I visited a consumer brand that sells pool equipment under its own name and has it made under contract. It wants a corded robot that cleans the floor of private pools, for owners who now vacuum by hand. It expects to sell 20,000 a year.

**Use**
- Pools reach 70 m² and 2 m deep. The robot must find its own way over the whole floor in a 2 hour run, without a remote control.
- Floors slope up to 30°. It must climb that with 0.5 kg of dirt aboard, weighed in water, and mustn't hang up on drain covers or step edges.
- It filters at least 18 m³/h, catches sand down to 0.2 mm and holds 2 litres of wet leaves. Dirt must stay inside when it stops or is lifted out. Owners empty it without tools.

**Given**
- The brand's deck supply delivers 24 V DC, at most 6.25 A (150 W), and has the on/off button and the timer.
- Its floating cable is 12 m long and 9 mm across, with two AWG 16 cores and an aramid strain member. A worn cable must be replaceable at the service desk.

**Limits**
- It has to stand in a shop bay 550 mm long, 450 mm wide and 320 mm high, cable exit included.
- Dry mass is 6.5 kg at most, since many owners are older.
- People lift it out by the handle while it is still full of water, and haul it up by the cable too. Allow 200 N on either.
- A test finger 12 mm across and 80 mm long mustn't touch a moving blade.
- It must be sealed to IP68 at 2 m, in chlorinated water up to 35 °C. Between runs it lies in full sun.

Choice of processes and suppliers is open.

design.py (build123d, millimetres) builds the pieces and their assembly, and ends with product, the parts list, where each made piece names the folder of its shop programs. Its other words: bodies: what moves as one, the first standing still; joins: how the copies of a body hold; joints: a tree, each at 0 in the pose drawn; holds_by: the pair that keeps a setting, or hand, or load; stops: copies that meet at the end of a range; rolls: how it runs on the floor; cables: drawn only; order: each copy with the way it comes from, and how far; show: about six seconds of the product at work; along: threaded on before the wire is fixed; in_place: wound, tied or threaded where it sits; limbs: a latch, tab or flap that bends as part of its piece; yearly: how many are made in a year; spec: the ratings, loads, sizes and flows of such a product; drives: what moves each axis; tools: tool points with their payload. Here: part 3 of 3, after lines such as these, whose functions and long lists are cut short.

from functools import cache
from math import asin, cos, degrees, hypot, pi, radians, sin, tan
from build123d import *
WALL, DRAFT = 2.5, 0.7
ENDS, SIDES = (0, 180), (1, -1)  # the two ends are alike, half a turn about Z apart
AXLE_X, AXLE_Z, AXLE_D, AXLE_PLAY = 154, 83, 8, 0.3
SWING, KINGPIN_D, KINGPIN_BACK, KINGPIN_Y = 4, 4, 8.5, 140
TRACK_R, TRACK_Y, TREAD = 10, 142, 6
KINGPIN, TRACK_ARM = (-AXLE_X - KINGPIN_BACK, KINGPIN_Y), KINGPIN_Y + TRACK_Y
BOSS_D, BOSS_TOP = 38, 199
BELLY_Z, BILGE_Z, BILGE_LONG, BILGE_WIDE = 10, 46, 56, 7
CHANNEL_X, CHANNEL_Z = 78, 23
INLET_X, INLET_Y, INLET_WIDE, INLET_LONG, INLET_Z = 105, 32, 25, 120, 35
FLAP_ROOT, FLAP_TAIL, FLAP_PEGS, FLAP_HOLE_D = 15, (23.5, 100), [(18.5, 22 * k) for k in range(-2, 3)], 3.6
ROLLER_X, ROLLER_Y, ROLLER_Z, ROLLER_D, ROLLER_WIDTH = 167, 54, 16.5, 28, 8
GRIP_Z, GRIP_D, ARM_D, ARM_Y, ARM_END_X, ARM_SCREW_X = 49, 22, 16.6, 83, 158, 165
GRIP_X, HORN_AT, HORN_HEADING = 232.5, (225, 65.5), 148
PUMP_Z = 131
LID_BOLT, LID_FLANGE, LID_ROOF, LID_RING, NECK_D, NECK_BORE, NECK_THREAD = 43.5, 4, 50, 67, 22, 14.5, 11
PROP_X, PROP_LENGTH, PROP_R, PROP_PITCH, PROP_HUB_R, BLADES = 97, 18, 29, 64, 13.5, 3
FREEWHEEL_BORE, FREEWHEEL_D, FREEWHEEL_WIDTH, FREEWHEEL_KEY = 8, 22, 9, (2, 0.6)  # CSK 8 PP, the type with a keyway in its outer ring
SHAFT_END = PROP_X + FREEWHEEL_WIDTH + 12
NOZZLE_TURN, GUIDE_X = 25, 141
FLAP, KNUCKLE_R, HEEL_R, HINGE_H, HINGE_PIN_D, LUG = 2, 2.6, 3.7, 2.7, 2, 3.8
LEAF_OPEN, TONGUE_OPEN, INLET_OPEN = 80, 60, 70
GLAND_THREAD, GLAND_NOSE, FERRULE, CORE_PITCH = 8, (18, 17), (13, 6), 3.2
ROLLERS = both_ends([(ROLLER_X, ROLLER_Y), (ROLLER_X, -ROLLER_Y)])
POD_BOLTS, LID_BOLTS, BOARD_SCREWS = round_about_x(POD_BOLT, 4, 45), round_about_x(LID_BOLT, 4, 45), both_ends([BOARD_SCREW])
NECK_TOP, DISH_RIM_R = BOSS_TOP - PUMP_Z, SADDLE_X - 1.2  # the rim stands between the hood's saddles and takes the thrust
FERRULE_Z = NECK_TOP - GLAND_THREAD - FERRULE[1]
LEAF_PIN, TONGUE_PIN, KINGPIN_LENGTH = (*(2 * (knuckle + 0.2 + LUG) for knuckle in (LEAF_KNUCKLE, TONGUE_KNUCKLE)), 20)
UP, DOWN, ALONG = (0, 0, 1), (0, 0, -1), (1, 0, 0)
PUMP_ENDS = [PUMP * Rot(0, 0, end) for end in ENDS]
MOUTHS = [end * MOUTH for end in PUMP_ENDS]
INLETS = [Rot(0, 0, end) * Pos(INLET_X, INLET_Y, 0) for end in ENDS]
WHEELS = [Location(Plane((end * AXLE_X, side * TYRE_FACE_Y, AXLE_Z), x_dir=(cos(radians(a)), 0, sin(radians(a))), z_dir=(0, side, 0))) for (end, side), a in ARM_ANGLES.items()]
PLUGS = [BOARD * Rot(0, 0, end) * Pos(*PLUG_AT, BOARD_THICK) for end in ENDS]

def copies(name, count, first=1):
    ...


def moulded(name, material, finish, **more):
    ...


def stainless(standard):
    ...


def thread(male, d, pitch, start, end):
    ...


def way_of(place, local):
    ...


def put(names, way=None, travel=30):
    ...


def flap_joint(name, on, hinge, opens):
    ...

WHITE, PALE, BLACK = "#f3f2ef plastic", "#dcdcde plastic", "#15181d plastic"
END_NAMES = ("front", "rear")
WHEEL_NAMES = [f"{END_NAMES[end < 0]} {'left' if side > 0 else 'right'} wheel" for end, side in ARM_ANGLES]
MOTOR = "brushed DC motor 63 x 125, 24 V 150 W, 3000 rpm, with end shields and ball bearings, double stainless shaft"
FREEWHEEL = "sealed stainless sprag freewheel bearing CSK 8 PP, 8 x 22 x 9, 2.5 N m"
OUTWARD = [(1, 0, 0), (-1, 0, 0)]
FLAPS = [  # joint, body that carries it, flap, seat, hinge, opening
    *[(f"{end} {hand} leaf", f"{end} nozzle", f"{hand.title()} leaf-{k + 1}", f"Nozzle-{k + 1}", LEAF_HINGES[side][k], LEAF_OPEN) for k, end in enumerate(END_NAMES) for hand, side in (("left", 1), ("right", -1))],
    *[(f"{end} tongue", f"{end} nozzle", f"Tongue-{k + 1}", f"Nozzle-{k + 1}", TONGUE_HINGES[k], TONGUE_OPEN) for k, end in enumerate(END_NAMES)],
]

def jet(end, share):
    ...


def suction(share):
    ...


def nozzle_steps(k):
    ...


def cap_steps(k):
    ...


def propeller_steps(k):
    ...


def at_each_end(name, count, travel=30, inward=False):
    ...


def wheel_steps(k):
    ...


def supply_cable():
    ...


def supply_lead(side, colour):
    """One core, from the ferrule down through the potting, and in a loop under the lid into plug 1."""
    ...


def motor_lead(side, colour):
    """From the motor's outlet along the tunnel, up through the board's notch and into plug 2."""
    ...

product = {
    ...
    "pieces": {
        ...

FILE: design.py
        **moulded("Lid", "PBT-GF30", "dark grey plastic", threads=[thread(False, 16, 1.5, (0, 0, NECK_TOP), (0, 0, NECK_TOP - NECK_THREAD))]),  # potting holds on PBT, and not on PP
        **moulded("Propeller", "PP-GF30", "#e3d2a8 plastic", set=True), **moulded("Duct", "ABS", "grey plastic"), **moulded("Clamp", "PP-GF30", "dark grey plastic"),
        **moulded("Float", "foam", "white foam"), **moulded("Guard", "PP", "grey plastic"),
        **moulded("Collar", "ASA", BLACK), **moulded("Nozzle", "ASA", BLACK),
        **moulded("Left leaf", "ASA", "#d3d3cb plastic"), **moulded("Right leaf", "ASA", "#d3d3cb plastic"), **moulded("Tongue", "ASA", "#d3d3cb plastic"),
        "Control board": {"folder": "control_board", "material": "FR4", "finish": "green plastic"},
        "Motor stator": {"bought": MOTOR, "material": "mild steel S235", "finish": "zinc steel", "grams": 1000},
        "Motor rotor": {"bought": MOTOR, "material": "stainless steel 316", "finish": "stainless steel", "grams": 700,
                        "threads": [thread(True, 8, 1.25, (s * (PROP_X + FREEWHEEL_WIDTH - 1), 0, 0), (s * SHAFT_END, 0, 0)) for s in SIDES]},
        "Freewheel inner ring": {**stainless(FREEWHEEL), "grams": 6}, "Freewheel outer ring": {**stainless(FREEWHEEL), "grams": 10},
        "Filter seal": {"bought": "EPDM sponge cord 5, closed cell, bonded to a ring of 935", "material": "foam", "finish": "black foam", "grams": 6},
        "Clamp foot": {"bought": "FOOT 10x3", "material": "rubber EPDM"},
        "Lip seal": {"bought": "rotary shaft seal DIN 3760 AS 10 x 19 x 7, FKM, stainless spring", "material": "rubber FKM", "finish": "brown rubber", "grams": 2},
        **{name: {"bought": f"ORING {size}", "material": "rubber EPDM"} for name, size in (("Pod O-ring", "80x2.5"), ("Lid O-ring", "67x2.5"), ("Motor cushion", "25x2"), ("Friction ring", "65x2"), ("Gland O-ring", "16x1.5"))},
        "Gland": {"bought": "cable gland M16 x 1.5, IP68", "material": "PA6", "finish": BLACK, "grams": 6,
                  "threads": [thread(True, 16, 1.5, (0, 0, 0), (0, 0, -GLAND_THREAD)), thread(True, GLAND_NOSE[0], 1.5, (0, 0, 5), (0, 0, GLAND_NOSE[1]))]},
        "Gland nut": {"bought": "cap nut with spiral bend guard for an M16 gland", "material": "PA6", "finish": BLACK, "grams": 10, "threads": [thread(False, GLAND_NOSE[0], 1.5, (0, 0, 8), (0, 0, GLAND_NOSE[1]))]},
        "Ferrule": {**stainless("crimp sleeve 9 x 13 x 6"), "grams": 3},
        "Potting": {"bought": "two-part polyurethane potting resin, 1 ml", "material": "TPU", "finish": "black rubber", "grams": 1},
        "Socket": {"bought": "JST B2PS-VH header, 2 pins, 10 A", "material": "PA6", "finish": "white plastic", "grams": 0.8},
        "Plug": {"bought": "JST VHR-2N plug with crimp contacts, 10 A", "material": "PA6", "finish": "white plastic", "grams": 0.8},
        "Brush": {"bought": "strip brush 220 x 24, nylon bristles", "material": "PA6", "finish": "black plastic", "grams": 14},
        **{f"{name} screw": stainless("TAPPING 3.5x13") for name in ("Roller", "Catch", "Brush", "Inlet", "Handle", "Horn", "Clamp", "Dome", "Guard")},
        "Ballast screw": stainless("TAPPING 3.5x22"), "Board screw": stainless("TAPPING 2.9x9.5"),
        "Guide screw": {**stainless("thread-forming screw for plastics 4 x 16, flat tip"), "grams": 2, "threads": [thread(True, 4, -1.8, (0, 0, 0), (0, 0, -16))]},
        "Axle screw": {**stainless("pan head screw M4 x 10 to ISO 7045, with a DIN 267-28 locking patch"), "grams": 2, "threads": [thread(True, 4, 0.7, (0, 0, 0), (0, 0, -10))]},
        "Pod bolt": stainless("ISO4762 M4x14"), "Lid bolt": stainless("ISO4762 M4x14"), "Duct bolt": stainless("ISO4762 M4x12"),
        **{f"{name} nut": stainless("ISO10511 M4") for name in ("Pod", "Lid", "Duct")}, "Propeller nut": stainless("ISO7040 M8"),
        **{name: {**stainless(f"knurled hinge pin {d} x {length:g}"), "grams": round(d * d * length / 160, 1)}
           for name, d, length in (("Leaf pin", HINGE_PIN_D, LEAF_PIN), ("Tongue pin", HINGE_PIN_D, TONGUE_PIN), ("Kingpin", KINGPIN_D, KINGPIN_LENGTH))},
        "Roller pin": stainless("ISO2338 4x20"),
    },
    # The top (hood, dome and pump) unlatches and lifts off to empty the filter, and the front axle lies free in its ears; all of them stand as the frame
    "bodies": {
        "frame": ["Tray-1", "Hood-1", "Dome-1"],
        "pump": ["Motor rotor-1", *copies("Freewheel inner ring", 2), *copies("Propeller nut", 2)],
        **{f"{end} propeller": [f"Propeller-{k}", f"Freewheel outer ring-{k}"] for k, end in enumerate(END_NAMES, 1)},
        "swivel": ["Swivel-1", "Kingpin-1"],
        "rear axle": ["Axle-2", *[f"{name}-{k}" for name in ("Retainer", "Axle screw") for k in (2, 4)]],
        "track roller": ["Track roller-1"],
        **{name: [f"Wheel-{k}", f"Tyre-{k}", f"Hub cap-{k}"] for k, name in enumerate(WHEEL_NAMES, 1)},
        **{f"roller {k}": [f"Roller-{k}"] for k in range(1, 5)},
        **{f"{end} nozzle": [f"Collar-{k}", f"Nozzle-{k}", f"Tongue pin-{k}", *copies("Leaf pin", 2, 2 * k - 1)] for k, end in enumerate(END_NAMES, 1)},
        **{name: [flap] for name, _, flap, *_ in FLAPS},
    },
    "joins": [
        *[["Dome-1", f"Catch-{k}", "snap"] for k in (1, 2)],
        ["Filter frame-1", "Filter mesh-1", "overmould"],
        *[["Tray-1", f"Drain mesh-{k}", "overmould"] for k in (1, 2)],
        ["Filter seal-1", "Filter frame-1", "press"],
        ["Kingpin-1", "Swivel-1", "press"],
        ["Potting-1", "Lid-1", "glue"],
        *[[f"Tyre-{k}", f"Wheel-{k}", "overmould"] for k in range(1, 5)],
        *[[f"Hub cap-{k}", f"Wheel-{k}", "snap"] for k in range(1, 5)],
        *[[f"Nozzle-{k}", f"Collar-{k}", "weld"] for k in (1, 2)],  # ultrasonic
        *[[f"Tongue pin-{k}", f"Nozzle-{k}", "press"] for k in (1, 2)],
        *[[f"Leaf pin-{k + 1}", f"Nozzle-{k // 2 + 1}", "press"] for k in range(4)],
        *[[f"Inlet flap-{k}", f"Inlet-{k}", "snap"] for k in (1, 2)],
        *[[f"Lip seal-{k + 1}", f"Pod cap-{k // 2 + 1}", "press"] for k in range(4)],
        *[[f"Freewheel inner ring-{k}", "Motor rotor-1", "press"] for k in (1, 2)],
        *[[f"Freewheel outer ring-{k}", f"Propeller-{k}", "press"] for k in (1, 2)],
        *[[f"Propeller-{k}", f"Freewheel outer ring-{k}", "stake"] for k in (1, 2)],
        *[[f"Socket-{k}", "Control board-1", "solder"] for k in (1, 2)],
        *[[f"Plug-{k}", f"Socket-{k}", "press"] for k in (1, 2)],  # each also has a latch
    ],
    "joints": [
        {"name": "pump", "type": "hinge", "on": "frame", "moves": "pump", "at": [0, 0, PUMP_Z], "axis": list(ALONG)},
        # Each freewheel locks when its propeller is to blow outward, and overruns the other way.
        *[{"name": f"{end} propeller", "type": "hinge", "on": "pump", "moves": f"{end} propeller", "at": [OUTWARD[k][0] * PROP_X, 0, PUMP_Z], "axis": list(ALONG),
           "holds_by": [f"Freewheel inner ring-{k + 1}", f"Freewheel outer ring-{k + 1}"]} for k, end in enumerate(END_NAMES)],
        # The right rear wheel trails. Toward the handle it drags its end of the axle back, and the robot runs on a circle of 4.4 m radius; the other way it runs straight, so each return takes a new lane.
        # The wheel's drag of 0.6 N works against 0.3 N of friction in the track roller and on the kingpin.
        {"name": "steering", "type": "hinge", "on": "frame", "moves": "swivel", "at": [*KINGPIN, AXLE_Z], "axis": list(DOWN), "range": [0, SWING], "holds_by": "load"},
        {"name": "rear axle", "type": "hinge", "on": "swivel", "moves": "rear axle", "at": [-AXLE_X, KINGPIN_Y, AXLE_Z], "axis": [0, 1, 0]},  # it lies free in the swivel
        {"name": "track roller", "type": "hinge", "on": "rear axle", "moves": "track roller", "at": [-AXLE_X, -TRACK_Y, AXLE_Z], "axis": [0, 1, 0]},
        *[{"name": name, "type": "hinge", "on": "frame" if at.position.X > 0 else "rear axle", "moves": name, "at": list(at.position), "axis": [0, 1, 0]} for name, at in zip(WHEEL_NAMES, WHEELS)],
        *[{"name": f"roller {k}", "type": "hinge", "on": "frame", "moves": f"roller {k}", "at": [x, y, ROLLER_Z], "axis": [0, 1, 0]} for k, (x, y) in enumerate(ROLLERS, 1)],
        # At either end of its range a nozzle aims its jet 3 degrees aside. Its ring, of 50 Shore A and greased, holds it with about 0.9 N m.
        *[{"name": f"{end} nozzle", "type": "hinge", "on": "frame", "moves": f"{end} nozzle", "at": [OUTWARD[k][0] * GUIDE_X, 0, PUMP_Z], "axis": list(OUTWARD[k]),
           "range": [-NOZZLE_TURN, NOZZLE_TURN], "holds_by": [f"Friction ring-{k + 1}", f"Collar-{k + 1}"]} for k, end in enumerate(END_NAMES)],
        *[flap_joint(name, on, hinge, opens) for name, on, _, _, hinge, opens in FLAPS],
    ],
    "limbs": [{"name": f"{end} inlet flap", "of": f"Inlet flap-{k + 1}", "box": [[-INLET_WIDE, -INLET_LONG, -1], [FLAP_ROOT, INLET_LONG, FLAP + 1]],
               "at": list((INLETS[k] * Pos(FLAP_ROOT, 0, INLET_Z + FLAP)).position), "axis": way_of(INLETS[k], (0, 1, 0)), "range": [0, INLET_OPEN]} for k, end in enumerate(END_NAMES)],
    "stops": [
        *[{"joint": "steering", "at": at, "between": ["Track roller-1", "Tray-1"]} for at in (0, SWING)],
        *[{"joint": f"{end} nozzle", "at": s * NOZZLE_TURN, "between": [f"Collar-{k}", f"Guide screw-{k}"]} for k, end in enumerate(END_NAMES, 1) for s in SIDES],
        *[{"joint": name, "at": at, "between": [flap, seat]} for name, _, flap, seat, _, opens in FLAPS for at in (0, opens)],
    ],
    # One propeller drives the jet, while the other idles on its freewheel behind flaps that the suction shuts. Reversing the motor swaps the nozzles.
    # It takes 0.165 N m, and the seals and the idle freewheel 0.055: 0.22 N m, 3.7 A. The motor's 25 W of loss pass the narrow gap to the pod's wall, 40 K over the water.
    "drives": [{"joint": "pump", "by": ["Motor stator-1", "Motor rotor-1"], "rated": 0.32, "peak": 0.5, "speed": 18000, "brake": False}],
    # No wheel is driven. The rollers stand 2.5 clear of the floor and run only over drains and edges. Under water the robot weighs 13 N.
    "rolls": {"along": list(ALONG), "wheels": [[name, f"Tyre-{k}"] for k, name in enumerate(WHEEL_NAMES, 1)]},
    "tools": [{"on": "Tray-1", "at": [0, 0, CHANNEL_Z + WALL], "payload_kg": 0.5}],
    # Rails: 24 V DC, 6.25 A, from the isolated supply on the pool deck, whose button and 1, 1.5 or 2 h timer cut it (a cabinet of its own, left out);
    #   the blue floating cable, 2 x AWG 16 with an aramid strain member, brings it through the gland to plug 1 (J1, 10 A), the 6.3 A fuse and a surge diode. The robot takes 3.9 A of it.
    #   5 V, 5 mA from the board's regulator feeds the microcontroller; a diode and a reservoir carry it through a sag of the supply.
    # Pump motor: a bridge of four MOSFETs (60 V, 35 A) reverses it through plug 2 (J2, 10 A) and two AWG 16 leads, every 45 s after 2 s of coasting.
    #   Its pulse width ramps up in 1 s and holds the motor to 8 A (0.5 N m) and the supply to 5.5 A.
    # Sensors: a 10 milliohm shunt in the bridge's return tells a jam (over 5.2 A, the rated 0.32 N m, for 2 s) and dry running (under 1.5 A);
    #   a thermistor over the motor stops it at 85 C. There is no brake, encoder or fan.
    # The cable is 12 m long and carries floats; it is drawn to just past the bend guard
    "cables": [supply_cable(), supply_lead(1, "brown"), supply_lead(-1, "blue"), motor_lead(1, "red"), motor_lead(-1, "black")],
    # Motor and cable come with their plugs on. The pump is closed and leak-tested before it is built in; the cable's free end then leads it through hood and dome.
    "order": [
        *[{"group": f"cap {k + 1}", "steps": cap_steps(k)} for k in (0, 1)],
        {"group": "board", "steps": [put("Control board-1"), put(copies("Socket", 2), UP)]},
        {"group": "motor", "steps": [put(["Motor stator-1", "Motor rotor-1"]), *at_each_end("Motor cushion", 1, 70)]},
        {"group": "lid", "steps": [put("Lid-1"), put("Gland O-ring-1", UP), put("Gland-1", UP), put("Ferrule-1", DOWN), {"put": ["Potting-1"], "in_place": "poured"}, put("Lid O-ring-1", DOWN)]},
        *[{"group": f"{end} propeller", "steps": propeller_steps(k)} for k, end in enumerate(END_NAMES)],

        *[{"group": f"clamp {k}", "steps": [put(f"Clamp-{k}"), put(f"Clamp foot-{k}", UP)]} for k in (1, 2)],
        {"group": "pump", "steps": [
            put("Pod-1"), put("@motor", OUTWARD[1], 200), *[put(f"@cap {k + 1}", OUTWARD[k], 70) for k in (0, 1)], *at_each_end("Pod bolt", 4),
            *[{"put": [f"Pod nut-{4 * k + n + 1}"], "path": [way_of(end, (-8, 0, 0)), way_of(end, (0, y, 0))]} for k, end in enumerate(PUMP_ENDS) for n, (y, _) in enumerate(POD_BOLTS)],
            put("@board", UP), put(copies("Board screw", 2), UP), *[{"put": [f"Plug-{k + 1}"], "path": [way_of(at, (8.5, 0, 0)), [0, 0, 30]]} for k, at in enumerate(PLUGS)],
            put("@lid", UP), put(copies("Lid bolt", 4), UP), *[{"put": [f"Lid nut-{n + 1}"], "path": [[0, 0, -8], [0, y, 0]]} for n, (_, y) in enumerate(LID_BOLTS)],
            *[put(f"@{end} propeller", OUTWARD[k]) for k, end in enumerate(END_NAMES)], *at_each_end("Propeller nut", 1)]},
        *[{"group": f"{end} nozzle", "steps": nozzle_steps(k)} for k, end in enumerate(END_NAMES)],
        {"group": "top", "steps": [
            put("Hood-1"), put("@pump", DOWN, 130), put("@clamp 1", DOWN, 60), put("@clamp 2", DOWN, 60), put(copies("Clamp screw", 4), DOWN, 60),
            *at_each_end("Duct", 1, 110), *at_each_end("Duct bolt", 2, 80), *at_each_end("Duct nut", 2, 15, inward=True), *at_each_end("Friction ring", 1, 80),
            put("Dome-1", UP, 150), put(copies("Dome screw", 4), DOWN, 90), put("Gland nut-1", UP),
            *[put(f"@{end} nozzle", OUTWARD[k], 90) for k, end in enumerate(END_NAMES)], put(copies("Guide screw", 2), DOWN),
            put(copies("Float", 2), DOWN, 90), put("Guard-1", DOWN, 50), put(copies("Guard screw", 4), DOWN, 50)]},
        *[{"group": f"{end} inlet", "steps": [put(f"Inlet-{k}"), put(f"Inlet flap-{k}", UP)]} for k, end in enumerate(END_NAMES, 1)],
        *[{"group": f"roller {k}", "steps": [put(f"Roller-{k}"), put(f"Roller pin-{k}", (0, 1, 0))]} for k in range(1, 5)],
        {"group": "handle", "steps": [put("Handle-1"), put(["Upper left horn-1", "Upper right horn-1"], UP), put(["Lower left horn-1", "Lower right horn-1"], DOWN), put(copies("Horn screw", 2), DOWN)]},
        {"group": "filter", "steps": [put("Filter mesh-1"), put("Filter frame-1", UP), put("Filter seal-1", DOWN)]},
        put("Tray-1"), put(copies("Drain mesh", 2), UP), *[put(f"@{end} inlet", UP, 90) for end in END_NAMES], put(copies("Inlet screw", 4), UP, 80),
        put(copies("Ballast", 2), UP, 70), put(copies("Ballast screw", 4), UP, 80), put("@handle", ALONG, 60), put(copies("Handle screw", 2), UP, 50),
        *[put(f"@roller {k}", DOWN) for k in range(1, 5)], put(copies("Roller screw", 8), DOWN),
        put("Brush-1", DOWN), put(copies("Brush screw", 2), DOWN), put(copies("Catch", 2), DOWN, 70), put(copies("Catch screw", 6), DOWN, 80),
        put("Swivel-1", (0, 1, 0)), put("Kingpin-1", UP), put(copies("Axle", 2), (0, 1, 0), 380), *[step for k in range(4) for step in wheel_steps(k)],
        put("@filter", UP), put("@top", UP, 130),
    ],
    "show": [
        {"move": {"rear nozzle": 20, "front nozzle": -20}, "seconds": 0.7},
        {"move": {"pump": 540, "front propeller": -540, **jet("rear", 0.95), **suction(0.9), "steering": SWING}, "seconds": 0.6},
        {"move": {"pump": 2700, "front propeller": -2700, "roll": 350}, "seconds": 1.8, "steady": True},
        {"move": {**jet("rear", 0), **suction(0)}, "seconds": 0.5},
        {"move": {"pump": 2160, "rear propeller": 540, **jet("front", 0.95), **suction(0.9), "steering": 0}, "seconds": 0.6},
        {"move": {"pump": 0, "rear propeller": 2700, "roll": 0}, "seconds": 1.8, "steady": True},
        {"move": {**jet("front", 0), **suction(0), "rear nozzle": 0, "front nozzle": 0}, "seconds": 0.6},
    ],
    "spec": {
        "size": [480, 410, None], "volts": 24, "watts": 150, "ip": 68,
        "grams": 5500,
        "loads": [{"on": "Handle-1", "newtons": 200, "way": list(ALONG), "at": [GRIP_X, 0, GRIP_Z]},  # lifted out with 14 litres of water in it
                  {"on": "Gland-1", "newtons": 200, "way": list(UP), "at": [0, 0, BOSS_TOP + 10]},  # the same, hauled out by its cable
                  {"on": "Ferrule-1", "newtons": 200, "way": list(UP), "at": [0, 0, PUMP_Z + FERRULE_Z]}],
        "flows": [{"of": "water", "bar": 0.06, "in": [INLET_X, INLET_Y, BELLY_Z + 4], "out": list((MOUTHS[0] * Pos(3, 10, 12)).position), "bore": 20,
                   "open": {**jet("front", 1), **suction(1)}}],
    },
}
